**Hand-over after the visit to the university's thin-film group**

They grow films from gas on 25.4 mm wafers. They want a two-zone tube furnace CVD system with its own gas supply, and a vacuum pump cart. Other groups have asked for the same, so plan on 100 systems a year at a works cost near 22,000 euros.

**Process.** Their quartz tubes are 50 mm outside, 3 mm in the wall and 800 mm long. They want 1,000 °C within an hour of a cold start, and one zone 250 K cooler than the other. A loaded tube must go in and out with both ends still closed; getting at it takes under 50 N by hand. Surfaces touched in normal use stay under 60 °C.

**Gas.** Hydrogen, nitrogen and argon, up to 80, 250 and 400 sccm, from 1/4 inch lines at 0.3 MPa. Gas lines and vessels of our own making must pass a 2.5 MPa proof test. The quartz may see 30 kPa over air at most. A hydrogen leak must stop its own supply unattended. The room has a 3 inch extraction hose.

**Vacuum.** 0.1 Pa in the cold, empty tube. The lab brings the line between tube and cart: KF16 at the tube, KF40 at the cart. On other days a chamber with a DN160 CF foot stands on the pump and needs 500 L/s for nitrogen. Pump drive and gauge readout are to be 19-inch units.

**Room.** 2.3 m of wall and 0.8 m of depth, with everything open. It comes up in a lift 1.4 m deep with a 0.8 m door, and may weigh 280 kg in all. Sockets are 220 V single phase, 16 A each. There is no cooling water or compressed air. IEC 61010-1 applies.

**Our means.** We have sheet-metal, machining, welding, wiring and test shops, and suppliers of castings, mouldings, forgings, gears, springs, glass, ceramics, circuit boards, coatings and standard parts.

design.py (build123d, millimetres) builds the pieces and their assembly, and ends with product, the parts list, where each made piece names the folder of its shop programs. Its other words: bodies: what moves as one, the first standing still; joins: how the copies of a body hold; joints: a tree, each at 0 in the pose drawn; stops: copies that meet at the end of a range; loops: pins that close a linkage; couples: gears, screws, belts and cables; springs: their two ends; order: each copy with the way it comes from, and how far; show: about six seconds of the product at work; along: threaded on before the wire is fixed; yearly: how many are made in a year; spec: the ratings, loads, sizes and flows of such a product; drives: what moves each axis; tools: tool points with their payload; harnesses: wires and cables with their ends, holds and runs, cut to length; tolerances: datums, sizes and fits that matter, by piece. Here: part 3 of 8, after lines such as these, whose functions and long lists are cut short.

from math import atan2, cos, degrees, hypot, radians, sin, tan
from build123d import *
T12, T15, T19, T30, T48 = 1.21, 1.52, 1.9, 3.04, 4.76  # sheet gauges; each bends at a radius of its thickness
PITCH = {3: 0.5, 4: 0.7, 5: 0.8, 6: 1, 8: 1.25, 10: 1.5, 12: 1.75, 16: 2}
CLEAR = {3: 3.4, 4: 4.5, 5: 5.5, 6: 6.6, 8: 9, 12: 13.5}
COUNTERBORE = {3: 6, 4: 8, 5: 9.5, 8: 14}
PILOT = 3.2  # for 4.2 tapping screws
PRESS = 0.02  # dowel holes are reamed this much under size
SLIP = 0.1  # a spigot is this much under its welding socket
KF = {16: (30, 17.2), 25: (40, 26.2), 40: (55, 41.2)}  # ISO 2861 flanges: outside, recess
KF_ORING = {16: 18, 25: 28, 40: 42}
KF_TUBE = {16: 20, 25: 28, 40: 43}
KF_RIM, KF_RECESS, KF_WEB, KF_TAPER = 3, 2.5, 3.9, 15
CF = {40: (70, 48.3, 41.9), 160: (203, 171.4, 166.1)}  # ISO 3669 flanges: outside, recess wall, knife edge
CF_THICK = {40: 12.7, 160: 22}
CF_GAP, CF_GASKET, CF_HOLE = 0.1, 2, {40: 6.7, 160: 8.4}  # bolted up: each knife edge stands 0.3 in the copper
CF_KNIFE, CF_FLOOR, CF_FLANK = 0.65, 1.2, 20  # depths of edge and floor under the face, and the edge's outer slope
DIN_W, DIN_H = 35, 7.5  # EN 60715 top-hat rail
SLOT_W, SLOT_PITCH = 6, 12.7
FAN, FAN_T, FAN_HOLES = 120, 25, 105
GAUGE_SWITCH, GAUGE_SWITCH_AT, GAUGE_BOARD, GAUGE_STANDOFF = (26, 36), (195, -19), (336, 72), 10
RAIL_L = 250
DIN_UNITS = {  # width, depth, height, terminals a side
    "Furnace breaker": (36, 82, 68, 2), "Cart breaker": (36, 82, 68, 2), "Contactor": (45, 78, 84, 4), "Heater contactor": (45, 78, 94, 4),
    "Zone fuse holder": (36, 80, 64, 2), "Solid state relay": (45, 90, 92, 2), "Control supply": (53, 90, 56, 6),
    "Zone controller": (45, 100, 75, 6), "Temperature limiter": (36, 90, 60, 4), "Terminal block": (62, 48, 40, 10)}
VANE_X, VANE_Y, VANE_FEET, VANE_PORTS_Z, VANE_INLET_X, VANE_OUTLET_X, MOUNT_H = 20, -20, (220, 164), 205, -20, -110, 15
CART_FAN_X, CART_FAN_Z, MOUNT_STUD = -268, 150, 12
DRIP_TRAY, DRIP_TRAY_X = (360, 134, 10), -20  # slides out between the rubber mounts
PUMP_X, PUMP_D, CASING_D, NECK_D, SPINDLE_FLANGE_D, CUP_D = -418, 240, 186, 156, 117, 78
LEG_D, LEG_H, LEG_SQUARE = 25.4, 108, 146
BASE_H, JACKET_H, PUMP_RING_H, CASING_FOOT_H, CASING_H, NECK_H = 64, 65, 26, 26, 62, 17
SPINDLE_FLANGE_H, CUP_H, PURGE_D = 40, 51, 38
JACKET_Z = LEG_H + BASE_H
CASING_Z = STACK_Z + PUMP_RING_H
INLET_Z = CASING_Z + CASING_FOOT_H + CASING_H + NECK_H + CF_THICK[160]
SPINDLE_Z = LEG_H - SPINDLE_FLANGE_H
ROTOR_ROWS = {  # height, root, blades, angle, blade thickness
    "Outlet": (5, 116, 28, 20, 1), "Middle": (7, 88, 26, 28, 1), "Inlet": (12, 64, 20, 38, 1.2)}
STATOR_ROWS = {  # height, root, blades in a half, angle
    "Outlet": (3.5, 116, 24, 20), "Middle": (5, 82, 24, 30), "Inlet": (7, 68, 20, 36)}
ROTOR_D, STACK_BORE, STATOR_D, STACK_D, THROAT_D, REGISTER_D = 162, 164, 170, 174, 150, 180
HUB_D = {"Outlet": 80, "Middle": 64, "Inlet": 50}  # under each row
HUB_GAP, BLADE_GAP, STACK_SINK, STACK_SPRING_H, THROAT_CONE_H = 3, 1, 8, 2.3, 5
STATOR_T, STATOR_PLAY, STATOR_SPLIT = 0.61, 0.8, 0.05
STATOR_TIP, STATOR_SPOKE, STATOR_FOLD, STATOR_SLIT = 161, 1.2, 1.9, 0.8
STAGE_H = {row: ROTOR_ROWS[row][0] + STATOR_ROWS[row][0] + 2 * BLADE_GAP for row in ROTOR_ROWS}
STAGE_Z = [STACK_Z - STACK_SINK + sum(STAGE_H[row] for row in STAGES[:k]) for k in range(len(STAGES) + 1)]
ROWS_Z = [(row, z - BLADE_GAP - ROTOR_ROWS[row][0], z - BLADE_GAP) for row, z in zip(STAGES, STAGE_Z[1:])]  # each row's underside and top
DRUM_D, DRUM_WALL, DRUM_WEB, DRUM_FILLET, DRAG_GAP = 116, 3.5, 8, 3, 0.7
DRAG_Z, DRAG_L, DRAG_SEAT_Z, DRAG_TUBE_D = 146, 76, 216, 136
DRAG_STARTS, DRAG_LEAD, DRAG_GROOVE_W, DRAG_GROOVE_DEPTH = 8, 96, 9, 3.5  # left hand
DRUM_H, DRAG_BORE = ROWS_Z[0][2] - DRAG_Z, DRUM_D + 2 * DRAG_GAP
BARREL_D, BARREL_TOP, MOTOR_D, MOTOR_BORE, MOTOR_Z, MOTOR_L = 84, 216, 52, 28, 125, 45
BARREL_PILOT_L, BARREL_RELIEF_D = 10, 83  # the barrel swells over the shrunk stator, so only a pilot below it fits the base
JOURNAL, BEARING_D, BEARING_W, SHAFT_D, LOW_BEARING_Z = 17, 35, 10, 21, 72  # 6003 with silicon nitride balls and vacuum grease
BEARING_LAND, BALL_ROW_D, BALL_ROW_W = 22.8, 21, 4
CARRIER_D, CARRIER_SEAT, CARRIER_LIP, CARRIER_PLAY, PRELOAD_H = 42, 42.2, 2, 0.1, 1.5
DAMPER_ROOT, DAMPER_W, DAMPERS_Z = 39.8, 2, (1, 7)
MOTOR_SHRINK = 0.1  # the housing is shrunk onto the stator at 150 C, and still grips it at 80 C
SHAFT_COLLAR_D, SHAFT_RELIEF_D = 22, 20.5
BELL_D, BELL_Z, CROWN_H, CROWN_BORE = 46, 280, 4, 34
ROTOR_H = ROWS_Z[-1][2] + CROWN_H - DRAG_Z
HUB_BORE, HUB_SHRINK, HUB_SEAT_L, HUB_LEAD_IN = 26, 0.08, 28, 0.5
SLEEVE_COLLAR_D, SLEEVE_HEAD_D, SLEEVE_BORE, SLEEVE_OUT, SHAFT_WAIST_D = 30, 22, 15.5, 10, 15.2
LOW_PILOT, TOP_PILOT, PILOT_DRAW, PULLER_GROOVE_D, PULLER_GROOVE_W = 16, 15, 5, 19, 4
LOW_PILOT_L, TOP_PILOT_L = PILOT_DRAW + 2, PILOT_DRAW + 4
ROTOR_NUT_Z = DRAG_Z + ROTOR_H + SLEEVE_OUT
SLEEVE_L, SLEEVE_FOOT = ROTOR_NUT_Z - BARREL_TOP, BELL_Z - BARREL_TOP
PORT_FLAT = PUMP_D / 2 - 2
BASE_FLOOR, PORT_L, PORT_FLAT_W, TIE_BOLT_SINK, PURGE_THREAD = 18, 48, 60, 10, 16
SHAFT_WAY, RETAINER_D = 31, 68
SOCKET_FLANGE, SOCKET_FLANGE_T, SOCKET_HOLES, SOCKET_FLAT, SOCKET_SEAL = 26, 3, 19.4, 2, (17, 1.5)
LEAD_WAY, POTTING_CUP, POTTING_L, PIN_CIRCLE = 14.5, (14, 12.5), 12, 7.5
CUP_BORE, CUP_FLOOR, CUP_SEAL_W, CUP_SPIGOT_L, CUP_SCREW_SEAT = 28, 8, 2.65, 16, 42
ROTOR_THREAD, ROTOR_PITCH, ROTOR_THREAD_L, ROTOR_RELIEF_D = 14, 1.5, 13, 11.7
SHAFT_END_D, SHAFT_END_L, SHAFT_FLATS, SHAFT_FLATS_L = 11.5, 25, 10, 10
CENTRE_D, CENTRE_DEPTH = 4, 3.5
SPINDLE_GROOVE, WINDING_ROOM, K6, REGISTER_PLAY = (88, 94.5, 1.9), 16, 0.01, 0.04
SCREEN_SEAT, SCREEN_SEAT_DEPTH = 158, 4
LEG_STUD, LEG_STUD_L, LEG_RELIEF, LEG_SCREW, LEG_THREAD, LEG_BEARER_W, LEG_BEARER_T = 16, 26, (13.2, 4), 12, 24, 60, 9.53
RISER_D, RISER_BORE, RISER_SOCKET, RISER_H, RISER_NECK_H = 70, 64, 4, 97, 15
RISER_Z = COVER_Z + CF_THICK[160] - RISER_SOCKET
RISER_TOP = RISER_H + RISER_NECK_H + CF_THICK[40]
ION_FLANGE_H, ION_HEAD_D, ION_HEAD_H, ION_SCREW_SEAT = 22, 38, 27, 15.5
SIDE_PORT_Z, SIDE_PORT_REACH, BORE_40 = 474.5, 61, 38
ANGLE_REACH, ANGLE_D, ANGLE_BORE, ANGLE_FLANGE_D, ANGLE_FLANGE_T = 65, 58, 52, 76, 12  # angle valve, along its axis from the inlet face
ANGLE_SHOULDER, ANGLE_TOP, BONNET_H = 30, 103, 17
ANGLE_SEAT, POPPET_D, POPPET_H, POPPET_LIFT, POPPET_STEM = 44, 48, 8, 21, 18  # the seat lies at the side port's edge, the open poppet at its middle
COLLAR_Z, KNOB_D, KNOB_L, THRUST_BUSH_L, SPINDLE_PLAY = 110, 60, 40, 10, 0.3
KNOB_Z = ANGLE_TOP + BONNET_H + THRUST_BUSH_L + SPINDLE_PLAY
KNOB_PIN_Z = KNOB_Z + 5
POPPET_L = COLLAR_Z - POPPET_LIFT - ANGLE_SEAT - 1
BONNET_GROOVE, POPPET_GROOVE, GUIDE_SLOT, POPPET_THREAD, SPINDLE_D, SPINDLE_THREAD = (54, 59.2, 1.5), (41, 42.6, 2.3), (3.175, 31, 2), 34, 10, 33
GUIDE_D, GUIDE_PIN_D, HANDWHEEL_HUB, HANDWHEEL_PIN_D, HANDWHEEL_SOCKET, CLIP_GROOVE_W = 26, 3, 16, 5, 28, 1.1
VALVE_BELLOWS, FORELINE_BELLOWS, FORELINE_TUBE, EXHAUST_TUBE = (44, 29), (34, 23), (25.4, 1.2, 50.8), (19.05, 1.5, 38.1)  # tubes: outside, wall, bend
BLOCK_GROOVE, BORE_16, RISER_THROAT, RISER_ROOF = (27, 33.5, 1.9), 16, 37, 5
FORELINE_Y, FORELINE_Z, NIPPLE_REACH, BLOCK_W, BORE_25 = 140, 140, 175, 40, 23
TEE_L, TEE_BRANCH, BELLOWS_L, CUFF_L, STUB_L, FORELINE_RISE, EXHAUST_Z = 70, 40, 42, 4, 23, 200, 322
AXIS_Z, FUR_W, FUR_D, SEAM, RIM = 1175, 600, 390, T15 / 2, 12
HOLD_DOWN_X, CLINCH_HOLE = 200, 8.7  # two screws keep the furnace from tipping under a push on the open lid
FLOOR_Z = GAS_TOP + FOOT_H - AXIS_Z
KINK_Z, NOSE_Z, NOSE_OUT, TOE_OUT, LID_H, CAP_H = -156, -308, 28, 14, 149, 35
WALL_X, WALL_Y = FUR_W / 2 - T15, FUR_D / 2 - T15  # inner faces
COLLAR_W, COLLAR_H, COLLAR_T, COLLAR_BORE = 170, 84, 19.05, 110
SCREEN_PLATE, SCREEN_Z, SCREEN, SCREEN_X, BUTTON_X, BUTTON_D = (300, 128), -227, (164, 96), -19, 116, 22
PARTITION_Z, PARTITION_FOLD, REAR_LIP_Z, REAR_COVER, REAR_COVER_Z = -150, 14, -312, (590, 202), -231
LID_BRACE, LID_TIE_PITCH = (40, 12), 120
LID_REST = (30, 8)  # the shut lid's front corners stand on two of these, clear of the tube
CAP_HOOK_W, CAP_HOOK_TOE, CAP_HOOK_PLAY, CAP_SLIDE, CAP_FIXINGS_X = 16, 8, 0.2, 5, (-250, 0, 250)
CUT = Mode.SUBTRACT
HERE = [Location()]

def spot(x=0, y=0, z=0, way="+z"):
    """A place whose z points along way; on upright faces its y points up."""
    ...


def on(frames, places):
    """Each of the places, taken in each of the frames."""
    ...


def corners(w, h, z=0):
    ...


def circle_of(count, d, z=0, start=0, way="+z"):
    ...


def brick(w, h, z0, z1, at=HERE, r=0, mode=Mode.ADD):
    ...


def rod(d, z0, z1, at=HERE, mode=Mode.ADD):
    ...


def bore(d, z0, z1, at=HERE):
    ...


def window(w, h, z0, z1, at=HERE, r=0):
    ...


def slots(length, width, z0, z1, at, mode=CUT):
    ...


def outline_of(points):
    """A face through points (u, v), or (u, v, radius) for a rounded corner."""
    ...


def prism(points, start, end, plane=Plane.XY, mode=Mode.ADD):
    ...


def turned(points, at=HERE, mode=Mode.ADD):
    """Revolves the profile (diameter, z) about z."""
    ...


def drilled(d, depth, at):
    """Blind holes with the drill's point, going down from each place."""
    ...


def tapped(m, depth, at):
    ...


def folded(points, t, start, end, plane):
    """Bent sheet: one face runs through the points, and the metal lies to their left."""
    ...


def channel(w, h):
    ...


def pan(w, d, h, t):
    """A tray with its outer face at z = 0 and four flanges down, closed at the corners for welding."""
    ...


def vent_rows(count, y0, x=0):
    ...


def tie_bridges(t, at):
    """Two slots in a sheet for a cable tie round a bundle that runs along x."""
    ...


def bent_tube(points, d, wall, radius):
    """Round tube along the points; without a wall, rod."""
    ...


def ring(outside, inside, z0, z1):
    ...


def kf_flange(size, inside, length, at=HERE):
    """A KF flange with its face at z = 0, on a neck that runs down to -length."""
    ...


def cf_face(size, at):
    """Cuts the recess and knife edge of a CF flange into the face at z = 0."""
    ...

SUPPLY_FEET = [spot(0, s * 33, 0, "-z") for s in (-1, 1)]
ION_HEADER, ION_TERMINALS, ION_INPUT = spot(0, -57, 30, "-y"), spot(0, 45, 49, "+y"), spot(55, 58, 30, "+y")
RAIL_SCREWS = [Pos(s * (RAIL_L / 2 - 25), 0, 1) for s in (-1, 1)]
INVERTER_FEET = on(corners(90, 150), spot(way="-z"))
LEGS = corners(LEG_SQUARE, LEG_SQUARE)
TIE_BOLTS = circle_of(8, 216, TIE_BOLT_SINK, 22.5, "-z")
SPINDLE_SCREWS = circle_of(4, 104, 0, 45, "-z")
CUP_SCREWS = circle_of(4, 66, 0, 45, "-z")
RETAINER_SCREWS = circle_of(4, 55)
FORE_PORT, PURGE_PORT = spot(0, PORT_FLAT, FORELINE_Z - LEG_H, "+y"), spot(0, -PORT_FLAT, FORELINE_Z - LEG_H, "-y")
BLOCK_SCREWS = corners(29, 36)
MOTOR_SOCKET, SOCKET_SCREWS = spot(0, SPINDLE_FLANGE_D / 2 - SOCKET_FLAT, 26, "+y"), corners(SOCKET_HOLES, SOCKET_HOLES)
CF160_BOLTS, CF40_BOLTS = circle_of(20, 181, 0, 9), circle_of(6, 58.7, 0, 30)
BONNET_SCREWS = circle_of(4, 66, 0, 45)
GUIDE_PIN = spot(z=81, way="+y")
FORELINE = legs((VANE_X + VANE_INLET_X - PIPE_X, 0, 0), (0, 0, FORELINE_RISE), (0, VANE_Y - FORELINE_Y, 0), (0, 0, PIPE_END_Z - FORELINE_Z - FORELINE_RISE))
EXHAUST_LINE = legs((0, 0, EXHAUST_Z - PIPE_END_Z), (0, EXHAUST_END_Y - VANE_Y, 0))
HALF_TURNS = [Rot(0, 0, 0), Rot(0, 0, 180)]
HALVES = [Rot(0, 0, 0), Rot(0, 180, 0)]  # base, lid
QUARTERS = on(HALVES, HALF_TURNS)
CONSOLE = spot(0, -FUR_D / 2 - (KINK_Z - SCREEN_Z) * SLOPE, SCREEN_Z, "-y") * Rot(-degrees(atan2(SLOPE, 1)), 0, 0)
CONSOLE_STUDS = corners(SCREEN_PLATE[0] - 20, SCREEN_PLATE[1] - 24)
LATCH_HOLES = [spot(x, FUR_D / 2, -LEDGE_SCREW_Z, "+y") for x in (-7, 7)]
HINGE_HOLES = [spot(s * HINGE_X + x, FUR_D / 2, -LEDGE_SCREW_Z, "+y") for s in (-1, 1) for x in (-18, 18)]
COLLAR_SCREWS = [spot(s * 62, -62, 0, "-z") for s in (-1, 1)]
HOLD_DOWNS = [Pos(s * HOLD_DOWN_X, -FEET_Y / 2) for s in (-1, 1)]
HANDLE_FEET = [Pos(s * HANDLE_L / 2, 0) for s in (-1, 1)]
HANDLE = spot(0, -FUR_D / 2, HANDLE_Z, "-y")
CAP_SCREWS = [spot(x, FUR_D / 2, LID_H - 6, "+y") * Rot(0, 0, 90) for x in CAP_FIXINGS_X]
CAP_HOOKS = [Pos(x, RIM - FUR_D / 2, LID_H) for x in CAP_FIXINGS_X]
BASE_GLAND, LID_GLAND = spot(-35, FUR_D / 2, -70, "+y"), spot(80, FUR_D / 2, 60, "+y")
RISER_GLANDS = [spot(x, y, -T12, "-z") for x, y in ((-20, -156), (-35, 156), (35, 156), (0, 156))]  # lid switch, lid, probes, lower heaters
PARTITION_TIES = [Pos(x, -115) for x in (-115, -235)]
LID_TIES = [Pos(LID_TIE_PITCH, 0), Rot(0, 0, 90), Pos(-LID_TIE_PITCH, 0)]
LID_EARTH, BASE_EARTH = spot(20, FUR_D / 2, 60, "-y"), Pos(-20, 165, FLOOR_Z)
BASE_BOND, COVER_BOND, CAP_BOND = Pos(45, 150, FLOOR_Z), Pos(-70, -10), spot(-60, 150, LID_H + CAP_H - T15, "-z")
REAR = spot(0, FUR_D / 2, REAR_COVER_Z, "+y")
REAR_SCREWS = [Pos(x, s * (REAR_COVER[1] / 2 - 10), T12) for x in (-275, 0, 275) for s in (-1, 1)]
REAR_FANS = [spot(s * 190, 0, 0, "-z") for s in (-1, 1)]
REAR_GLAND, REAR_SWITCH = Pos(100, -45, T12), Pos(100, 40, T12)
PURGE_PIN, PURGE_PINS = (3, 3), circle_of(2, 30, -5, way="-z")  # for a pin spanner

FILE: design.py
def make_ion_module():
    with BuildPart() as p:
        brick(160, 100, 0, 45, r=2)
        brick(60, 8, -10, 0, ION_TERMINALS)
        brick(20, 6, -7, 0, ION_HEADER)
        rod(6.35, -8, 0, ION_INPUT)  # SMA
        bore(4, -8, 0, SUPPLY_FEET)
    return p.part


def make_inverter():
    with BuildPart() as p:
        brick(105, 165, 0, 120, r=3)
        window(5, 165, 4, 35, [Pos(k * 9, 0) for k in range(-4, 5)])
        window(85, 20, 85, 120, Pos(0, 72.5))  # terminal bay
        bore(4, -8, 0, INVERTER_FEET)
    return p.part


# ---------------------------------------------------------------- Switchgear on EN 60715 rail
def make_din_rail():
    half = [(13.5, 0), (13.5, DIN_H - 1), (DIN_W / 2, DIN_H - 1), (DIN_W / 2, DIN_H), (12.5, DIN_H), (12.5, 1)]
    with BuildPart() as p:
        prism(half + [(-u, v) for u, v in half[::-1]], -RAIL_L / 2, RAIL_L / 2, Plane.YZ)
        bore(5, -1, 0, RAIL_SCREWS)
    return p.part


def make_din_unit(name):
    """A clip-on housing with a row of screw terminals on each shoulder."""
    w, d, h, poles = DIN_UNITS[name]
    lip, shoulder = DIN_W / 2 + 0.05, DIN_H + 0.7 * h
    half = [(lip, DIN_H), (lip, DIN_H - 1), (lip - 0.7, DIN_H - 1), (lip, 3), (d / 2, 3), (d / 2, shoulder), (d / 4, shoulder), (d / 4, DIN_H + h)]
    with BuildPart() as p:
        prism(half + [(-u, v) for u, v in half[::-1]], -w / 2, w / 2, Plane.YZ)
        bore(4.5, shoulder - 5, shoulder, [Pos((k + 0.5) * w / poles - w / 2, s * 0.38 * d) for k in range(poles) for s in (-1, 1)])
    return p.part


# ---------------------------------------------------------------- Backing pump
def make_vane_pump():
    shaft = spot(z=85, way="+x")
    inlet, outlet = Pos(VANE_INLET_X, 0, VANE_PORTS_Z), Pos(VANE_OUTLET_X, 0, VANE_PORTS_Z)
    with BuildPart() as p:
        brick(VANE_FEET[0] + 30, VANE_FEET[1] + 22, 0, 5, r=8)
        brick(70, 130, 5, 180, Pos(VANE_INLET_X, 0), r=6)
        brick(126, 160, -205, -55, spot(z=95, way="+x"), r=16)  # oil box
        brick(136, 4, -195, -65, [spot(z=45 + 20 * k, way="+x") for k in range(6)])
        turned([(0, 15), (100, 15), (100, 35), (130, 35), (130, 180), (138, 180), (138, 225, 10), (0, 225)], shaft)  # motor
        brick(85, 80, 145, 190, Pos(105, 0), r=6)  # terminal box
        rod(30, -210, -205, shaft)  # sight glass
        rod(24, 175, 187, Pos(-170, 0))  # oil filler
        kf_flange(25, 23, 30, inlet)
        kf_flange(16, 16, 35, outlet)
        bore(16, -60, 0, [inlet, outlet])
        bore(14, VANE_OUTLET_X, VANE_INLET_X, spot(z=VANE_PORTS_Z - 50, way="+x"))
        bore(CLEAR[6], 0, 5, corners(*VANE_FEET))
    return p.part


def make_drip_tray():
    with BuildPart() as p:
        pan(*DRIP_TRAY, T12)
    return p.part


def make_rubber_mount():
    with BuildPart() as p:
        rod(25, 0, MOUNT_H)
        rod(6, -MOUNT_STUD, 0)
        bore(6, MOUNT_H - 8, MOUNT_H)
    return p.part


# ---------------------------------------------------------------- Turbopump: housing
def face_groove(inside, outside, depth):
    """In the face at z = 0 that looks down."""
    turned([(inside, 0), (outside, 0), (outside, depth), (inside, depth)], mode=CUT)


def seal_groove(inside, cord, z):
    """A face groove that squeezes its O-ring by a quarter."""
    turned([(inside, z), (inside + 2.6 * cord, z), (inside + 2.6 * cord, z - 0.76 * cord), (inside, z - 0.76 * cord)], mode=CUT)


def housing_joint(z):
    """Register and seal groove on top of a housing ring."""
    turned([(STACK_D, z), (REGISTER_D - REGISTER_PLAY, z), (REGISTER_D - REGISTER_PLAY, z + 2), (STACK_D, z + 2)])
    seal_groove(186, 3, z)


def housing_ring(inside, height):
    with BuildPart() as p:
        turned([(inside, 2.5), (REGISTER_D, 2.5), (REGISTER_D, 0), (PUMP_D - 1, 0), (PUMP_D, 0.5), (PUMP_D, height - 0.5),
                (PUMP_D - 1, height), (inside, height)])
        housing_joint(height)
        bore(CLEAR[8], -height, height, TIE_BOLTS)
    return p.part


def make_pump_jacket():
    with BuildPart() as p:
        add(housing_ring(STACK_BORE, JACKET_H))
        bore(STACK_D, DRAG_SEAT_Z - JACKET_Z, JACKET_H)  # seat of the drag stator
    return p.part


def make_pump_ring():
    return housing_ring(STACK_D, PUMP_RING_H)


def make_pump_base():
    with BuildPart() as p:
        turned([(BARREL_D, 0), (PUMP_D - 2, 0), (PUMP_D, 1), (PUMP_D, BASE_H - 0.5), (PUMP_D - 1, BASE_H), (THROAT_D, BASE_H),
                (THROAT_D, BASE_FLOOR), (BARREL_D, BASE_FLOOR)])
        housing_joint(BASE_H)
        face_groove(*SPINDLE_GROOVE)
        bore(CLEAR[8], -BASE_H, 0, TIE_BOLTS)
        bore(COUNTERBORE[8], 0, TIE_BOLT_SINK, TIE_BOLTS)
        tapped(5, 12, SPINDLE_SCREWS)
        tapped(LEG_STUD, LEG_STUD_L + 3, on(LEGS, spot(way="-z")))
        window(PORT_FLAT_W, BASE_H, 0, 5, FORE_PORT)
        bore(BORE_25, -PORT_L, 0, FORE_PORT)
        tapped(5, 12, on(FORE_PORT, BLOCK_SCREWS))
        bore(PURGE_D + 1, 0, 5, PURGE_PORT)
        bore(10 - PITCH[10], -PORT_L, 0, PURGE_PORT)
        bore(10, -PURGE_THREAD, 0, PURGE_PORT)
    return p.part


def make_purge_plug():
    with BuildPart() as p:
        turned([(0, -5), (PURGE_D - 1, -5), (PURGE_D, -4.5), (PURGE_D, 0), (8, 0), (8, 3), (10, 3), (10, 13), (8, 14), (0, 14)])
        seal_groove(20, 2, 0)
        drilled(*PURGE_PIN, PURGE_PINS)
    return p.part


def make_pump_casing():
    shoulder, top = CASING_FOOT_H + CASING_H, INLET_Z - CASING_Z
    stack = STAGE_Z[-1] + STACK_SPRING_H - CASING_Z
    with BuildPart() as p:
        turned([(STACK_D, 2.5), (REGISTER_D, 2.5), (REGISTER_D, 0), (PUMP_D - 1, 0), (PUMP_D, 0.5), (PUMP_D, CASING_FOOT_H - 1),
                (PUMP_D - 2, CASING_FOOT_H), (CASING_D, CASING_FOOT_H), (CASING_D, shoulder - 1), (CASING_D - 2, shoulder), (NECK_D, shoulder),
                (NECK_D, shoulder + NECK_H), (CF[160][0], shoulder + NECK_H), (CF[160][0], top), (SCREEN_SEAT, top), (SCREEN_SEAT, top - SCREEN_SEAT_DEPTH),
                (THROAT_D, top - SCREEN_SEAT_DEPTH), (THROAT_D, stack + THROAT_CONE_H), (ROTOR_D, stack), (STACK_D, stack)])
        cf_face(160, Pos(0, 0, top))  # CF160
        bore(CF_HOLE[160], top - CF_THICK[160], top, CF160_BOLTS)
        tapped(8, 17, on(TIE_BOLTS, Pos(0, 0, TIE_BOLT_SINK)))
    return p.part


def make_pump_leg():
    (neck, relief), top = LEG_RELIEF, LEG_H + LEG_STUD_L
    with BuildPart() as p:
        turned([(0, 0), (LEG_D, 0), (LEG_D, LEG_H), (neck, LEG_H), (neck, LEG_H + relief), (LEG_STUD, LEG_H + relief), (LEG_STUD, top - 1.5), (LEG_STUD - 3, top), (0, top)])
        tapped(LEG_SCREW, LEG_THREAD, spot(way="-z"))
    return p.part


# ---------------------------------------------------------------- Turbopump: spindle and stages
def carrier_seat(mouth, floor):
    """The profile of a bearing carrier's bore, with a lead-in for its rubber rings."""
    return [(CARRIER_SEAT + 1, mouth), (CARRIER_SEAT, mouth - 1.4), (CARRIER_SEAT, floor)]


def make_spindle_housing():
    top, stop = BARREL_TOP - SPINDLE_Z, MOTOR_Z + MOTOR_L - SPINDLE_Z
    seat, pilot = MOTOR_D - MOTOR_SHRINK, SPINDLE_FLANGE_H + BARREL_PILOT_L
    floor = top - BEARING_W - CARRIER_LIP - CARRIER_PLAY
    with BuildPart() as p:
        turned([(MOTOR_D + 1.5, 0), (SPINDLE_FLANGE_D - 2, 0), (SPINDLE_FLANGE_D, 1), (SPINDLE_FLANGE_D, SPINDLE_FLANGE_H),
                (BARREL_D - REGISTER_PLAY, SPINDLE_FLANGE_H), (BARREL_D - REGISTER_PLAY, pilot), (BARREL_RELIEF_D, pilot + 2),
                (BARREL_RELIEF_D, top - 1.5), (BARREL_RELIEF_D - 3, top), *carrier_seat(top, floor),
                (SHAFT_WAY, floor), (SHAFT_WAY, stop + WINDING_ROOM), (MOTOR_D - 3, stop + WINDING_ROOM), (MOTOR_D - 3, stop), (seat, stop), (seat, stop - MOTOR_L),
                (MOTOR_D, stop - MOTOR_L - 1), (MOTOR_D, 2)])
        bore(CLEAR[5], -SPINDLE_FLANGE_H, 0, SPINDLE_SCREWS)
        bore(COUNTERBORE[5], 10 - SPINDLE_FLANGE_H, 0, SPINDLE_SCREWS)
        tapped(4, 10, CUP_SCREWS)
        tapped(3, 8, on(Pos(0, 0, top), RETAINER_SCREWS))
        window(SPINDLE_FLANGE_D, 2 * SPINDLE_FLANGE_H, 0, 5, MOTOR_SOCKET)
        bore(LEAD_WAY, -34, 0, MOTOR_SOCKET)
        tapped(3, 7, on(MOTOR_SOCKET, SOCKET_SCREWS))
    return p.part


def make_bearing_cup():
    floor, spigot = LOW_BEARING_Z - CARRIER_LIP - PRELOAD_H - SPINDLE_Z, MOTOR_D - REGISTER_PLAY
    with BuildPart() as p:
        turned([(0, -CUP_H), (CUP_D, -CUP_H, 1.5), (CUP_D, 0), (spigot, 0), (spigot, 4), (48.9, 4), (48.9, 4 + CUP_SEAL_W), (spigot, 4 + CUP_SEAL_W),
                (spigot, CUP_SPIGOT_L - 1), (MOTOR_D - 1.5, CUP_SPIGOT_L), *carrier_seat(CUP_SPIGOT_L, floor),
                (CUP_BORE, floor), (CUP_BORE, CUP_FLOOR - CUP_H), (0, CUP_FLOOR - CUP_H)])
        bore(CLEAR[4], 0, CUP_H, CUP_SCREWS)
        bore(COUNTERBORE[4], CUP_SCREW_SEAT, CUP_H, CUP_SCREWS)
    return p.part


def make_bearing_retainer():
    with BuildPart() as p:
        rod(RETAINER_D, 0, T30)
        bore(30, 0, T30)
        bore(CLEAR[3], 0, T30, RETAINER_SCREWS)
    return p.part


def raceway(play):
    land, crest, low, high = BEARING_LAND + 2 * play, BALL_ROW_D + 2 * play, (BEARING_W - BALL_ROW_W) / 2 + play, (BEARING_W + BALL_ROW_W) / 2 - play
    return [(land, 0), (land, low), (crest, low), (crest, high), (land, high), (land, BEARING_W)]


def make_bearing_inner_ring():
    with BuildPart() as p:
        turned([(JOURNAL, 0), *raceway(0), (JOURNAL, BEARING_W)])
    return p.part


def make_bearing_outer_ring():
    with BuildPart() as p:
        turned([(BEARING_D, 0), *raceway(0.1), (BEARING_D, BEARING_W)])
    return p.part


def make_bearing_carrier():
    """A sleeve round the bearing's outer ring; two O-rings hold it clear of the housing."""
    with BuildPart() as p:
        turned([(SHAFT_WAY, -CARRIER_LIP), (CARRIER_D - 0.6, -CARRIER_LIP), (CARRIER_D, 0.3 - CARRIER_LIP), (CARRIER_D, BEARING_W), (BEARING_D + 1, BEARING_W),
                (BEARING_D, BEARING_W - 0.5), (BEARING_D, 0), (SHAFT_WAY, 0)])
        with Locations(*[Pos(0, 0, z) for z in DAMPERS_Z]):
            add(ring(CARRIER_D, DAMPER_ROOT, -DAMPER_W / 2, DAMPER_W / 2), mode=CUT)
    return p.part


def make_rotor_shaft():
    upper, nut = BARREL_TOP - BEARING_W - LOW_BEARING_Z, ROTOR_NUT_Z - LOW_BEARING_Z
    seat, motor, foot, end = JOURNAL + K6, MOTOR_Z - LOW_BEARING_Z, upper + BEARING_W, nut + SHAFT_END_L
    low, top = LOW_PILOT + PRESS, TOP_PILOT + PRESS
    with BuildPart() as p:
        turned([(0, CENTRE_DEPTH), (CENTRE_D, 0), (JOURNAL - 1, 0), (seat, 0.5), (seat, BEARING_W), (SHAFT_RELIEF_D, BEARING_W), (SHAFT_RELIEF_D, motor - 2),
                (SHAFT_D, motor), (SHAFT_D, motor + MOTOR_L), (SHAFT_COLLAR_D, motor + MOTOR_L), (SHAFT_COLLAR_D, upper), (seat, upper),
                (seat, foot - 1), (low, foot - 1), (low, foot + LOW_PILOT_L - 2), (SHAFT_WAIST_D, foot + LOW_PILOT_L - 1),
                (SHAFT_WAIST_D, nut - TOP_PILOT_L - 2), (top, nut - TOP_PILOT_L - 2), (top, nut - 4), (ROTOR_THREAD, nut - 3), (ROTOR_RELIEF_D, nut - 3), (ROTOR_RELIEF_D, nut),
                (ROTOR_THREAD, nut), (ROTOR_THREAD, nut + ROTOR_THREAD_L), (SHAFT_END_D, nut + ROTOR_THREAD_L + 1), (SHAFT_END_D, end - 0.5), (SHAFT_END_D - 1, end),
                (CENTRE_D, end), (0, end - CENTRE_DEPTH)])
        window(4, SHAFT_END_D, end - SHAFT_FLATS_L, end, circle_of(6, SHAFT_FLATS + 4, start=30))
    return p.part

def make_rotor_sleeve():
    """Its foot clamps the upper bearing, and the rotor lies on its shoulder. The bore is relieved under the shrunk seat, far from both pilots."""
    seat, neck, rim = HUB_BORE + HUB_SHRINK, SLEEVE_FOOT + HUB_SEAT_L, SLEEVE_L - PULLER_GROOVE_W
    with BuildPart() as p:
        turned([(LOW_PILOT + 0.6, 0), (SHAFT_COLLAR_D, 0), (SHAFT_COLLAR_D, 2), (SLEEVE_COLLAR_D, 8), (SLEEVE_COLLAR_D, SLEEVE_FOOT), (seat, SLEEVE_FOOT), (seat, neck),
                (SLEEVE_HEAD_D, neck + 8), (SLEEVE_HEAD_D, SLEEVE_L - 0.5), (SLEEVE_HEAD_D - 1, SLEEVE_L), (TOP_PILOT, SLEEVE_L), (TOP_PILOT, SLEEVE_L - TOP_PILOT_L),
                (SLEEVE_BORE, SLEEVE_L - TOP_PILOT_L), (SLEEVE_BORE, LOW_PILOT_L), (LOW_PILOT, LOW_PILOT_L), (LOW_PILOT, 0.3)])
        add(ring(SLEEVE_HEAD_D, PULLER_GROOVE_D, rim - PULLER_GROOVE_W, rim), mode=CUT)
    return p.part


def rotor_blank():
    """Drag drum, hollow hub and a disc for each blade row."""
    inside, web, roof, crown = DRUM_D - 2 * DRUM_WALL, DRUM_H - DRUM_WEB, BELL_Z - DRAG_Z, HUB_D["Inlet"]
    rows = [(row, low - DRAG_Z, top - DRAG_Z) for row, low, top in ROWS_Z]
    discs = [corner for (_, _, below), (row, low, _) in zip(rows, rows[1:]) for corner in ((ROTOR_D, below), (HUB_D[row], below), (HUB_D[row], low), (ROTOR_D, low))]
    with BuildPart() as p:
        turned([(inside + 1, 0), (DRUM_D, 0), (DRUM_D, rows[0][1]), (ROTOR_D, rows[0][1]), *discs, (ROTOR_D, ROTOR_H - CROWN_H), (crown, ROTOR_H - CROWN_H), (crown, ROTOR_H),
                (CROWN_BORE, ROTOR_H), (CROWN_BORE, roof + HUB_SEAT_L, 2), (HUB_BORE, roof + HUB_SEAT_L), (HUB_BORE, roof + HUB_LEAD_IN), (HUB_BORE + 2 * HUB_LEAD_IN, roof),
                (BELL_D, roof, DRUM_FILLET), (BELL_D, web), (inside, web, DRUM_FILLET), (inside, 0.5)])
    return p.part


def rotor_blade(row):
    """Flat and radial, along x; it rises at the row's angle."""
    height, root, _, angle, t = ROTOR_ROWS[row]
    chord = (height - 0.2 - t * cos(radians(angle))) / sin(radians(angle))
    with BuildPart() as p:
        brick(chord, t, root / 2 - 2, ROTOR_D / 2 + 1, spot(way="+x") * Rot(0, 0, angle))
        rod(ROTOR_D, -height, height, mode=Mode.INTERSECT)
    return p.part


def make_turbo_rotor():
    """Balanced alone, then trimmed on its own spindle to 0.8 g mm a plane by grinding the crown and the hub over the second row,
    where a cubic millimetre is 0.07 and 0.11 g mm. Both planes lie open until the stators go in."""
    blank, blades = rotor_blank(), {row: rotor_blade(row) for row in ROTOR_ROWS}
    with BuildPart() as p:
        add(blank)
        for row, low, top in ROWS_Z:
            _, root, count, *_ = ROTOR_ROWS[row]
            add(ring(STACK_BORE, root, low - DRAG_Z, top - DRAG_Z), mode=CUT)
            add([place * blades[row] for place in circle_of(count, 0, (low + top) / 2 - DRAG_Z)])
    return p.part


def drag_stator_blank():
    seat, top, register = DRAG_SEAT_Z - DRAG_Z, STAGE_Z[1] - DRAG_Z, STACK_D - REGISTER_PLAY
    with BuildPart() as p:
        turned([(DRAG_BORE, 0), (DRAG_TUBE_D - 2, 0), (DRAG_TUBE_D, 1), (DRAG_TUBE_D, seat, 2), (STACK_D - 1, seat), (register, seat + 1), (register, top),
                (STACK_BORE, top), (STACK_BORE, DRAG_L, 5), (DRAG_BORE, DRAG_L)])
    return p.part


def make_drag_stator():
    """The drum drags the gas down these grooves, from the last blade row to the fore-vacuum port."""
    with BuildLine() as turn:
        Helix(DRAG_LEAD, DRAG_LEAD, DRAG_BORE / 2, (0, 0, -DRAG_GROOVE_W), lefthand=True)
    with BuildPart() as groove:
        with BuildSketch(Plane.XZ), Locations((DRAG_BORE / 2, -DRAG_GROOVE_W)):
            Rectangle(2 * DRAG_GROOVE_DEPTH, DRAG_GROOVE_W)
        sweep(path=turn.wire(), is_frenet=True)
    with BuildPart() as p:
        add(drag_stator_blank())
        with PolarLocations(0, DRAG_STARTS):
            add(groove.part, mode=CUT)
    return p.part


def stator_blade(root, pitch, angle):
    """Folded down from its spoke along x; in the flat it fills its sector but for the slit."""
    edge = [(d / 2, d / 2 * tan(radians(pitch)) - STATOR_FOLD - STATOR_SLIT) for d in (STATOR_TIP, root)]
    reach = edge[0][1] + 1
    with BuildPart() as p:
        folded([(STATOR_FOLD + reach * cos(radians(angle)), -reach * sin(radians(angle))), (STATOR_FOLD, 0), (STATOR_SPOKE, 0)], STATOR_T, root / 2, STATOR_TIP / 2, Plane.YZ)
        prism([(root / 2, -2), (STATOR_TIP / 2, -2), *edge], -2, 2, Plane(Pos(0, STATOR_FOLD) * Rot(-angle, 0, 0)), Mode.INTERSECT)
    return p.part


def stator_half(row):
    """Sheet with its top at z = 0; the blades slope against the rotor's."""
    _, root, count, angle = STATOR_ROWS[row]
    pitch, inner, outer = 180 / count, root / 2 - STATOR_SLIT, STATOR_TIP / 2 + STATOR_SLIT
    spokes, blade = [Rot(0, 0, k * pitch) for k in range(count)], stator_blade(root, pitch, angle)
    opening = outline_of([(inner, STATOR_SPOKE), (outer, STATOR_SPOKE), *[(x, x * tan(radians(pitch))) for x in (outer, inner)]])
    with BuildPart() as p:
        rod(STATOR_D - STATOR_PLAY, -STATOR_T, 0)
        bore(HUB_D[row] + HUB_GAP, -STATOR_T, 0)
        split(bisect_by=Plane((0, STATOR_SPLIT, 0), z_dir=(0, 1, 0)))
        extrude([spoke * opening for spoke in spokes], STATOR_T, dir=(0, 0, -1), mode=CUT)
        add([spoke * blade for spoke in spokes])
    return p.part


def stator_spacer(row):
    height = STAGE_H[row]
    with BuildPart() as p:
        turned([(STACK_BORE, 0), (STACK_D - 0.1, 0), (STACK_D - 0.1, height), (STATOR_D, height), (STATOR_D, height - STATOR_T), (STACK_BORE, height - STATOR_T)])
    return p.part


def make_outlet_stator_half():
    return stator_half("Outlet")


def make_middle_stator_half():
    return stator_half("Middle")


def make_inlet_stator_half():
    return stator_half("Inlet")


def make_outlet_stator_spacer():
    return stator_spacer("Outlet")


def make_middle_stator_spacer():
    return stator_spacer("Middle")


def make_inlet_stator_spacer():
    return stator_spacer("Inlet")


def make_motor_stator():
    with BuildPart() as p:
        turned([(MOTOR_BORE, 0), (31, 0), (31, -12, 3), (47, -12, 3), (47, 0), (MOTOR_D, 0), (MOTOR_D, MOTOR_L), (47, MOTOR_L),
                (47, MOTOR_L + 12, 3), (31, MOTOR_L + 12, 3), (31, MOTOR_L), (MOTOR_BORE, MOTOR_L)])
    return p.part


def make_motor_socket():
    """Glass-sealed pins in a square flange; their solder cups stand in a potting cup on the vacuum side."""
    cup, inside = POTTING_CUP
    with BuildPart() as p:
        brick(SOCKET_FLANGE, SOCKET_FLANGE, 0, SOCKET_FLANGE_T, r=3)
        face_groove(SOCKET_SEAL[0], SOCKET_SEAL[0] + 2.6 * SOCKET_SEAL[1], 0.76 * SOCKET_SEAL[1])
        bore(CLEAR[3], 0, SOCKET_FLANGE_T, SOCKET_SCREWS)
        add(ring(cup, inside, -POTTING_L, 0))
        rod(16, 0, 16)
        bore(13, 5.5, 16)
        rod(9, 5.5, 15.5)  # contact insert
    return p.part


def make_socket_potting():
    """Buries the six solder joints and the ends of the leads' etched insulation: no live metal meets the fore-vacuum, where it would flash over."""
    with BuildPart() as p:
        rod(POTTING_CUP[1], -POTTING_L, 0)
    return p.part


def make_inlet_screen():
    """Its rim lies level with the floor of the gasket's recess, captive under the gasket and outside the bolts' load."""
    with BuildPart() as p:
        brick(THROAT_D + 2, 0.6, 0, 0.5, [Rot(0, 0, turn) * Pos(0, 12 * k) for turn in (0, 90) for k in range(-5, 6)])
        rod(THROAT_D, 0, 1, mode=Mode.INTERSECT)
        add(ring(SCREEN_SEAT - 0.2, THROAT_D - 4, 0, SCREEN_SEAT_DEPTH - CF_FLOOR))
    return p.part


# ---------------------------------------------------------------- Manifold
def make_cover_flange():
    with BuildPart() as p:
        thick = CF_THICK[160]
        turned([(RISER_BORE, 0), (CF[160][0], 0), (CF[160][0], thick - 1), (CF[160][0] - 2, thick), (RISER_D + SLIP, thick),
                (RISER_D + SLIP, thick - RISER_SOCKET), (RISER_BORE, thick - RISER_SOCKET)])
        cf_face(160, spot(way="-z"))  # CF160
        bore(CF_HOLE[160], 0, thick, CF160_BOLTS)
    return p.part


def make_cf_gasket(size, inside):
    """With the grooves that the knife edges press into it."""
    (_, wall, tip), edge, face = CF[size], CF_GAP / 2 + CF_KNIFE, CF_GASKET / 2
    with BuildPart() as p:
        add(ring(wall - 0.15, inside, -face, face))
        turned([(tip, edge), (tip + 2 * (face - edge) / tan(radians(CF_FLANK)), face), (tip - 0.6, face)], [spot(), spot(way="-z")], CUT)
    return p.part


def make_riser():
    under = RISER_H + RISER_NECK_H
    with BuildPart() as p:
        turned([(RISER_BORE, 0), (RISER_D, 0), (RISER_D, RISER_H - 1), (RISER_D - 2, RISER_H), (44, RISER_H), (44, under), (CF[40][0], under),
                (CF[40][0], RISER_TOP), (RISER_THROAT, RISER_TOP), (RISER_THROAT, RISER_H - RISER_ROOF), (RISER_BORE, RISER_H - RISER_ROOF)])
        cf_face(40, Pos(0, 0, RISER_TOP))  # CF40
        bore(CF_HOLE[40], under, RISER_TOP, CF40_BOLTS)
        bore(BORE_40, 0, RISER_D, spot(z=SIDE_PORT_Z - RISER_Z, way="-x"))
    return p.part


def make_ion_gauge():
    with BuildPart() as p:
        turned([(0, 0), (CF[40][0], 0), (CF[40][0], ION_FLANGE_H), (ION_HEAD_D, ION_FLANGE_H), (ION_HEAD_D, ION_FLANGE_H + ION_HEAD_H),
                (ION_HEAD_D - 3, ION_FLANGE_H + ION_HEAD_H), (ION_HEAD_D - 3, ION_FLANGE_H + 12), (0, ION_FLANGE_H + 12)])
        cf_face(40, spot(way="-z"))
        rod(1.5, -45, ION_FLANGE_H + 22, circle_of(6, 20) + HERE)  # electrodes and their pins
        turned([(19, -45), (21, -45), (21, -43), (19, -43)])
        bore(CF_HOLE[40], 0, ION_FLANGE_H, CF40_BOLTS)
        bore(10.4, ION_SCREW_SEAT, ION_FLANGE_H, CF40_BOLTS)
    return p.part


def branch(size, inside, reach, host):
    """A KF stub, coped to sit on a round host whose axis lies along x at -reach."""
    with BuildPart() as p:
        kf_flange(size, inside, reach)
        bore(host, -host, host, spot(z=-reach, way="+x"))
    return p.part


def make_riser_port():
    return branch(40, BORE_40, SIDE_PORT_REACH, RISER_D)  # KF40


def make_valve_port():
    return branch(40, BORE_40, ANGLE_REACH, ANGLE_D)  # KF40


def make_centring_ring(size):
    lip, web = KF[size][1] - 0.2, KF_ORING[size] + 1.6
    with BuildPart() as p:
        rod(lip, -KF_WEB / 2 - 2, KF_WEB / 2 + 2)
        rod(web, -KF_WEB / 2, KF_WEB / 2)
        Torus(KF_ORING[size] / 2 + 2.5, 2.5, mode=CUT)
        bore(lip - 2, -5, 5)
    return p.part


def make_kf_clamp(size, side):
    """One jaw, hinged at -x; that on side 1 carries the wing screw."""
    outside, inside = KF[size][0], KF_TUBE[size] + 3
    rim, slope, r = KF_RIM + KF_WEB / 2, tan(radians(KF_TAPER)) / 2, KF[size][0] / 2 + 8
    lug = max(10, 0.45 * size)
    half = [(outside + 4.5, rim - 4.5 * slope), (inside, rim + (outside - inside) * slope), (inside, 8.5), (2 * r, 8.5, 3)]
    with BuildPart() as p:
        turned(half + [(d, -z, *more) for d, z, *more in half[::-1]])
        slots(2 * lug + 12, 18, -7, 7, Pos(-r - 2, 0) * Rot(0, 0, 90), Mode.ADD)
        brick(18, 2 * lug, -7, 7, Pos(r + 5, 0), r=2)
        split(bisect_by=Plane((0, 0, 0), z_dir=(0, side, 0)))
        window(2 * r, 2, -9, 9, Pos(r, 0))
        if side < 0:
            bore(5, -lug, 0, spot(r + 8, way="+y"))
        else:
            rod(5, -lug - 2, lug + 14, spot(r + 8, way="+y"))
            prism([(r + 3, lug), (r + 13, lug), (r + 21, lug + 19, 2), (r + 12, lug + 19), (r + 8, lug + 10), (r + 4, lug + 19), (r - 5, lug + 19, 2)], -2, 2)
    return p.part


def make_kf_blank():
    with BuildPart() as p:
        kf_flange(40, 0, 6)
    return p.part


# ---------------------------------------------------------------- Angle valve; z runs from the inlet face to the handwheel
def make_angle_valve_body():
    with BuildPart() as p:
        kf_flange(40, BORE_40, ANGLE_SEAT, spot(way="-z"))  # KF40
        turned([(BORE_40, ANGLE_SHOULDER), (ANGLE_D, ANGLE_SHOULDER), (ANGLE_D, ANGLE_TOP - ANGLE_FLANGE_T), (ANGLE_FLANGE_D, ANGLE_TOP - ANGLE_FLANGE_T),
                (ANGLE_FLANGE_D, ANGLE_TOP), (ANGLE_BORE, ANGLE_TOP), (ANGLE_BORE, ANGLE_SEAT), (BORE_40, ANGLE_SEAT)])
        bore(BORE_40, 0, ANGLE_D, spot(z=ANGLE_REACH, way="-x"))
        bore(4, ANGLE_TOP - ANGLE_FLANGE_T, ANGLE_TOP, BONNET_SCREWS)
    return p.part


def make_valve_bonnet():
    stop, boss = COLLAR_Z + 4.05 - ANGLE_TOP, ANGLE_SEAT + POPPET_H + POPPET_LIFT - ANGLE_TOP  # the open poppet lands on the boss
    with BuildPart() as p:
        turned([(POPPET_STEM, boss + 0.8), (POPPET_STEM + 1.6, boss), (GUIDE_D, boss), (GUIDE_D, -2), (ANGLE_BORE - 0.1, -2), (ANGLE_BORE - 0.1, 0), (ANGLE_FLANGE_D, 0), (ANGLE_FLANGE_D, BONNET_H - 1),
                (ANGLE_FLANGE_D - 2, BONNET_H), (SPINDLE_D, BONNET_H), (SPINDLE_D, stop + 0.3), (SPINDLE_D + 1, stop), (POPPET_STEM, stop)])
        face_groove(*BONNET_GROOVE)
        bore(CLEAR[4], 0, BONNET_H, BONNET_SCREWS)
        bore(COUNTERBORE[4] - 0.5, BONNET_H - 5, BONNET_H, BONNET_SCREWS)
        bore(GUIDE_PIN_D - PRESS, 0, 14, Pos(0, 0, -ANGLE_TOP) * GUIDE_PIN)
    return p.part


def make_valve_poppet():
    """The seat ring is stretched over a lip, which pulls it off the seat when the valve opens."""
    stem, (slot_w, slot_l, slot_depth), (root, lip, depth) = POPPET_STEM - 0.06, GUIDE_SLOT, POPPET_GROOVE
    with BuildPart() as p:
        turned([(0, 0), (lip, 0), (lip, 0.3), (root, 1), (root, depth), (POPPET_D, depth), (POPPET_D, POPPET_H), (stem, POPPET_H), (stem, POPPET_L - 1), (stem - 1, POPPET_L), (0, POPPET_L)])
        tapped(SPINDLE_D, POPPET_THREAD, Pos(0, 0, POPPET_L))
        slots(2 * slot_l, slot_w, POPPET_STEM / 2 - slot_depth, POPPET_STEM, spot(z=POPPET_L, way="+y") * Rot(0, 0, 90))
    return p.part


def make_valve_spindle():
    journal, end = SPINDLE_D - 0.05, KNOB_Z + HANDWHEEL_SOCKET - 2 - COLLAR_Z
    with BuildPart() as p:
        turned([(0, -SPINDLE_THREAD), (8, -SPINDLE_THREAD), (SPINDLE_D, 1 - SPINDLE_THREAD), (SPINDLE_D, -3), (7.7, -3), (7.7, 0), (15, 0), (15, 4), (journal, 4),
                (journal, end - 0.5), (9, end), (0, end)])
        bore(HANDWHEEL_PIN_D, -6, 6, spot(z=KNOB_PIN_Z - COLLAR_Z, way="+y"))
    return p.part


def make_e_clip():
    with BuildPart() as p:
        rod(16, 0, 1)
        bore(8, 0, 1)
        window(8, 6.9, 0, 1, Pos(4, 0))
    return p.part


def make_handwheel():
    with BuildPart() as p:
        turned([(0, 0), (HANDWHEEL_HUB, 0), (HANDWHEEL_HUB, 9), (30, 14), (30, KNOB_L - 16), (KNOB_D, KNOB_L - 16, 1.5), (KNOB_D, KNOB_L, 1.5), (0, KNOB_L)])
        drilled(SPINDLE_D, HANDWHEEL_SOCKET, spot(way="-z"))
        bore(HANDWHEEL_PIN_D - PRESS, -9, 9, spot(z=KNOB_PIN_Z - KNOB_Z, way="+y"))
    return p.part


# ---------------------------------------------------------------- Foreline and exhaust
def make_foreline_block():
    axis = FORELINE_Y - PORT_FLAT
    outlet = spot(-BLOCK_W / 2, 0, axis, "-x")
    with BuildPart() as p:
        brick(BLOCK_W, 48, 0, BLOCK_W)
        bore(BORE_25, 0, axis + 12)
        bore(BORE_25 - 1, -BLOCK_W / 2, 0, outlet)
        bore(KF_TUBE[25] + SLIP, -2, 0, outlet)
        face_groove(*BLOCK_GROOVE)
        bore(CLEAR[5], 0, BLOCK_W, BLOCK_SCREWS)
    return p.part


def kf_stub(size, inside, length):
    with BuildPart() as p:
        kf_flange(size, inside, length)
    return p.part


def make_foreline_nipple():
    return kf_stub(25, BORE_25, NIPPLE_REACH - BLOCK_W / 2 + 2)  # KF25


def make_kf25_stub():
    return kf_stub(25, BORE_25, STUB_L)  # KF25


def make_kf16_stub():
    return kf_stub(16, BORE_16, STUB_L)  # KF16


def make_foreline_tee():
    with BuildPart() as p:
        kf_flange(25, BORE_25, TEE_L)  # KF25
        bore(BORE_16, 0, 20, spot(z=-TEE_BRANCH, way="+y"))
    return p.part


def make_gauge_branch():
    return branch(16, BORE_16, TEE_BRANCH, KF_TUBE[25])  # KF16


def make_foreline_bellows():
    return ring(*FORELINE_BELLOWS, 0, BELLOWS_L)


def make_bellows_cuff():
    return ring(*FORELINE_BELLOWS, 0, CUFF_L)


def make_valve_bellows():
    return ring(*VALVE_BELLOWS, 0, ANGLE_TOP - 2 - ANGLE_SEAT - POPPET_H)


def make_foreline_pipe():
    with BuildPart() as p:
        bent_tube(FORELINE, *FORELINE_TUBE)
    return p.part


def make_exhaust_pipe():
    with BuildPart() as p:
        bent_tube(EXHAUST_LINE, *EXHAUST_TUBE)
    return p.part


def make_pirani_gauge():
    with BuildPart() as p:
        kf_flange(16, 16, 22, spot(way="-z"))
        turned([(0, 22), (32, 22), (32, 78, 2), (16, 78), (16, 88), (0, 88)])
    return p.part


# ---------------------------------------------------------------- Furnace: base and lid
def base_outline():
    front = -FUR_D / 2
    return [(front, -SEAM), (front, KINK_Z), (front - NOSE_OUT, NOSE_Z), (front - TOE_OUT, FLOOR_Z), (FUR_D / 2, FLOOR_Z)]


def make_furnace_body():
    with BuildPart() as p:
        folded([(RIM - FUR_D / 2, -SEAM), *base_outline(), (FUR_D / 2, REAR_LIP_Z)], T15, -WALL_X, WALL_X, Plane.YZ)
        window(SCREEN[0] + 6, SCREEN[1] + 2, -T15, 0, CONSOLE * Pos(SCREEN_X, 0), r=3)
        bore(34, -T15, 0, CONSOLE * Pos(BUTTON_X, 0))
        bore(5, -T15, 0, on(CONSOLE, CONSOLE_STUDS))
        bore(CLINCH_HOLE, FLOOR_Z, FLOOR_Z + T15, HOLD_DOWNS)
        bore(4, -T15, 0, on(QUARTERS[1], LATCH_HOLES) + on([BASE_EARTH, BASE_BOND], Pos(0, 0, T15)))
        bore(PILOT, -5, 0, on(REAR, REAR_SCREWS))
    return p.part


def make_furnace_back():
    with BuildPart() as p:
        folded([(FUR_D / 2, PARTITION_Z), (FUR_D / 2, -SEAM), (FUR_D / 2 - RIM, -SEAM)], T15, -WALL_X, WALL_X, Plane.YZ)
        bore(6, -T15, 0, HINGE_HOLES)
        bore(16.2, -T15, 0, BASE_GLAND)
        bore(PILOT, -5, 0, on(REAR, REAR_SCREWS))
    return p.part


def side_plate(points):
    """Lies in the plane of the furnace's section, with the notch for the tube."""
    with BuildPart() as p:
        prism(points, 0, T15)
        bore(COLLAR_BORE + 1, 0, T15)
        bore(CLEAR[4], -T15, 0, on(HALF_TURNS, COLLAR_SCREWS))
    return p.part


def make_furnace_side():
    return side_plate([*base_outline(), (FUR_D / 2, -SEAM)])


def make_lid_side():
    return side_plate([(-FUR_D / 2, SEAM), (FUR_D / 2, SEAM), (FUR_D / 2, LID_H), (-FUR_D / 2, LID_H)])


def make_lid_front():
    front = -FUR_D / 2
    with BuildPart() as p:
        folded([(front + 2 * RIM, LID_H), (front, LID_H), (front, SEAM), (front + RIM, SEAM)], T15, -WALL_X, WALL_X, Plane.YZ)
        window(CAP_HOOK_W + CAP_SLIDE + 1, T30 + 2, -T15, 0, on(CAP_HOOKS, Pos(-CAP_SLIDE / 2, 0)), r=1)
        bore(CLEAR[6], -T15, 0, on(HANDLE, HANDLE_FEET))
        bore(4, -T15, 0, on(QUARTERS[3], LATCH_HOLES))
    return p.part


def make_lid_back():
    with BuildPart() as p:
        folded([(FUR_D / 2 - RIM, SEAM), (FUR_D / 2, SEAM), (FUR_D / 2, LID_H)], T15, -WALL_X, WALL_X, Plane.YZ)
        slots(100, SLOT_W, -T15, 0, on(spot(0, FUR_D / 2, 0, "+y"), [row for x in (-195, -65, 65, 195) for row in vent_rows(4, 88, x)]))
        bore(6, -T15, 0, on(HALVES[1], HINGE_HOLES))
        bore(CLEAR[4], -T15, 0, CAP_SCREWS)
        bore(16.2, -T15, 0, LID_GLAND)
        bore(4, 0, T15, LID_EARTH)
    return p.part


def make_lid_brace():
    """Ties the lid's sides together, and carries the heater leads clear of the inner shell."""
    with BuildPart() as p:
        folded(channel(*LID_BRACE), T15, -WALL_X, WALL_X, Plane.YZ)
        tie_bridges(T15, LID_TIES)
    return p.part


def make_lid_cap():
    with BuildPart() as p:
        pan(FUR_W, FUR_D, CAP_H, T15)
    return p.part


def make_cap_hook():
    """Drops through the top flange of the lid's front, and slides under it; the cap's screws then lock it there."""
    side, top, under = CAP_HOOK_W / 2, CAP_H - T15, -T15 - CAP_HOOK_PLAY
    tip, sole = side + CAP_SLIDE, under - CAP_HOOK_TOE
    with BuildPart() as p:
        prism([(-side, top), (-side, sole), (tip, sole), (tip, under - 1), (tip - 2, under), (side, under), (side, top)], -T30 / 2, T30 / 2)
    return p.part


def make_lid_rest():
    with BuildPart() as p:
        brick(*LID_REST, -SEAM, SEAM, r=2)
    return p.part


def make_partition():
    with BuildPart() as p:
        pan(2 * WALL_X, 2 * WALL_Y, PARTITION_FOLD, T12)
        slots(90, 12, -T12, 0, [Pos(x, s * y) for x in (-220, -115, 115, 220) for y in (145, 168) for s in (-1, 1)])
        bore(12.2, -T12, 0, RISER_GLANDS)
        tie_bridges(T12, PARTITION_TIES)
    return p.part


def make_rear_cover():
    with BuildPart() as p:
        brick(*REAR_COVER, 0, T12, r=4)
        for y, length in ((5, 112), (15, 108), (25, 100), (35, 86), (45, 64)):
            slots(length, SLOT_W, -T12, 0, on(REAR_FANS, [Pos(0, -y), Pos(0, y)]))
        bore(5, -T12, T12, REAR_SCREWS + on(REAR_FANS, corners(FAN_HOLES, FAN_HOLES)))
        bore(16.2, -T12, 0, REAR_GLAND)
        window(GAUGE_SWITCH[0] - 2.8, GAUGE_SWITCH[1] - 3.8, -T12, 0, REAR_SWITCH)
    return p.part
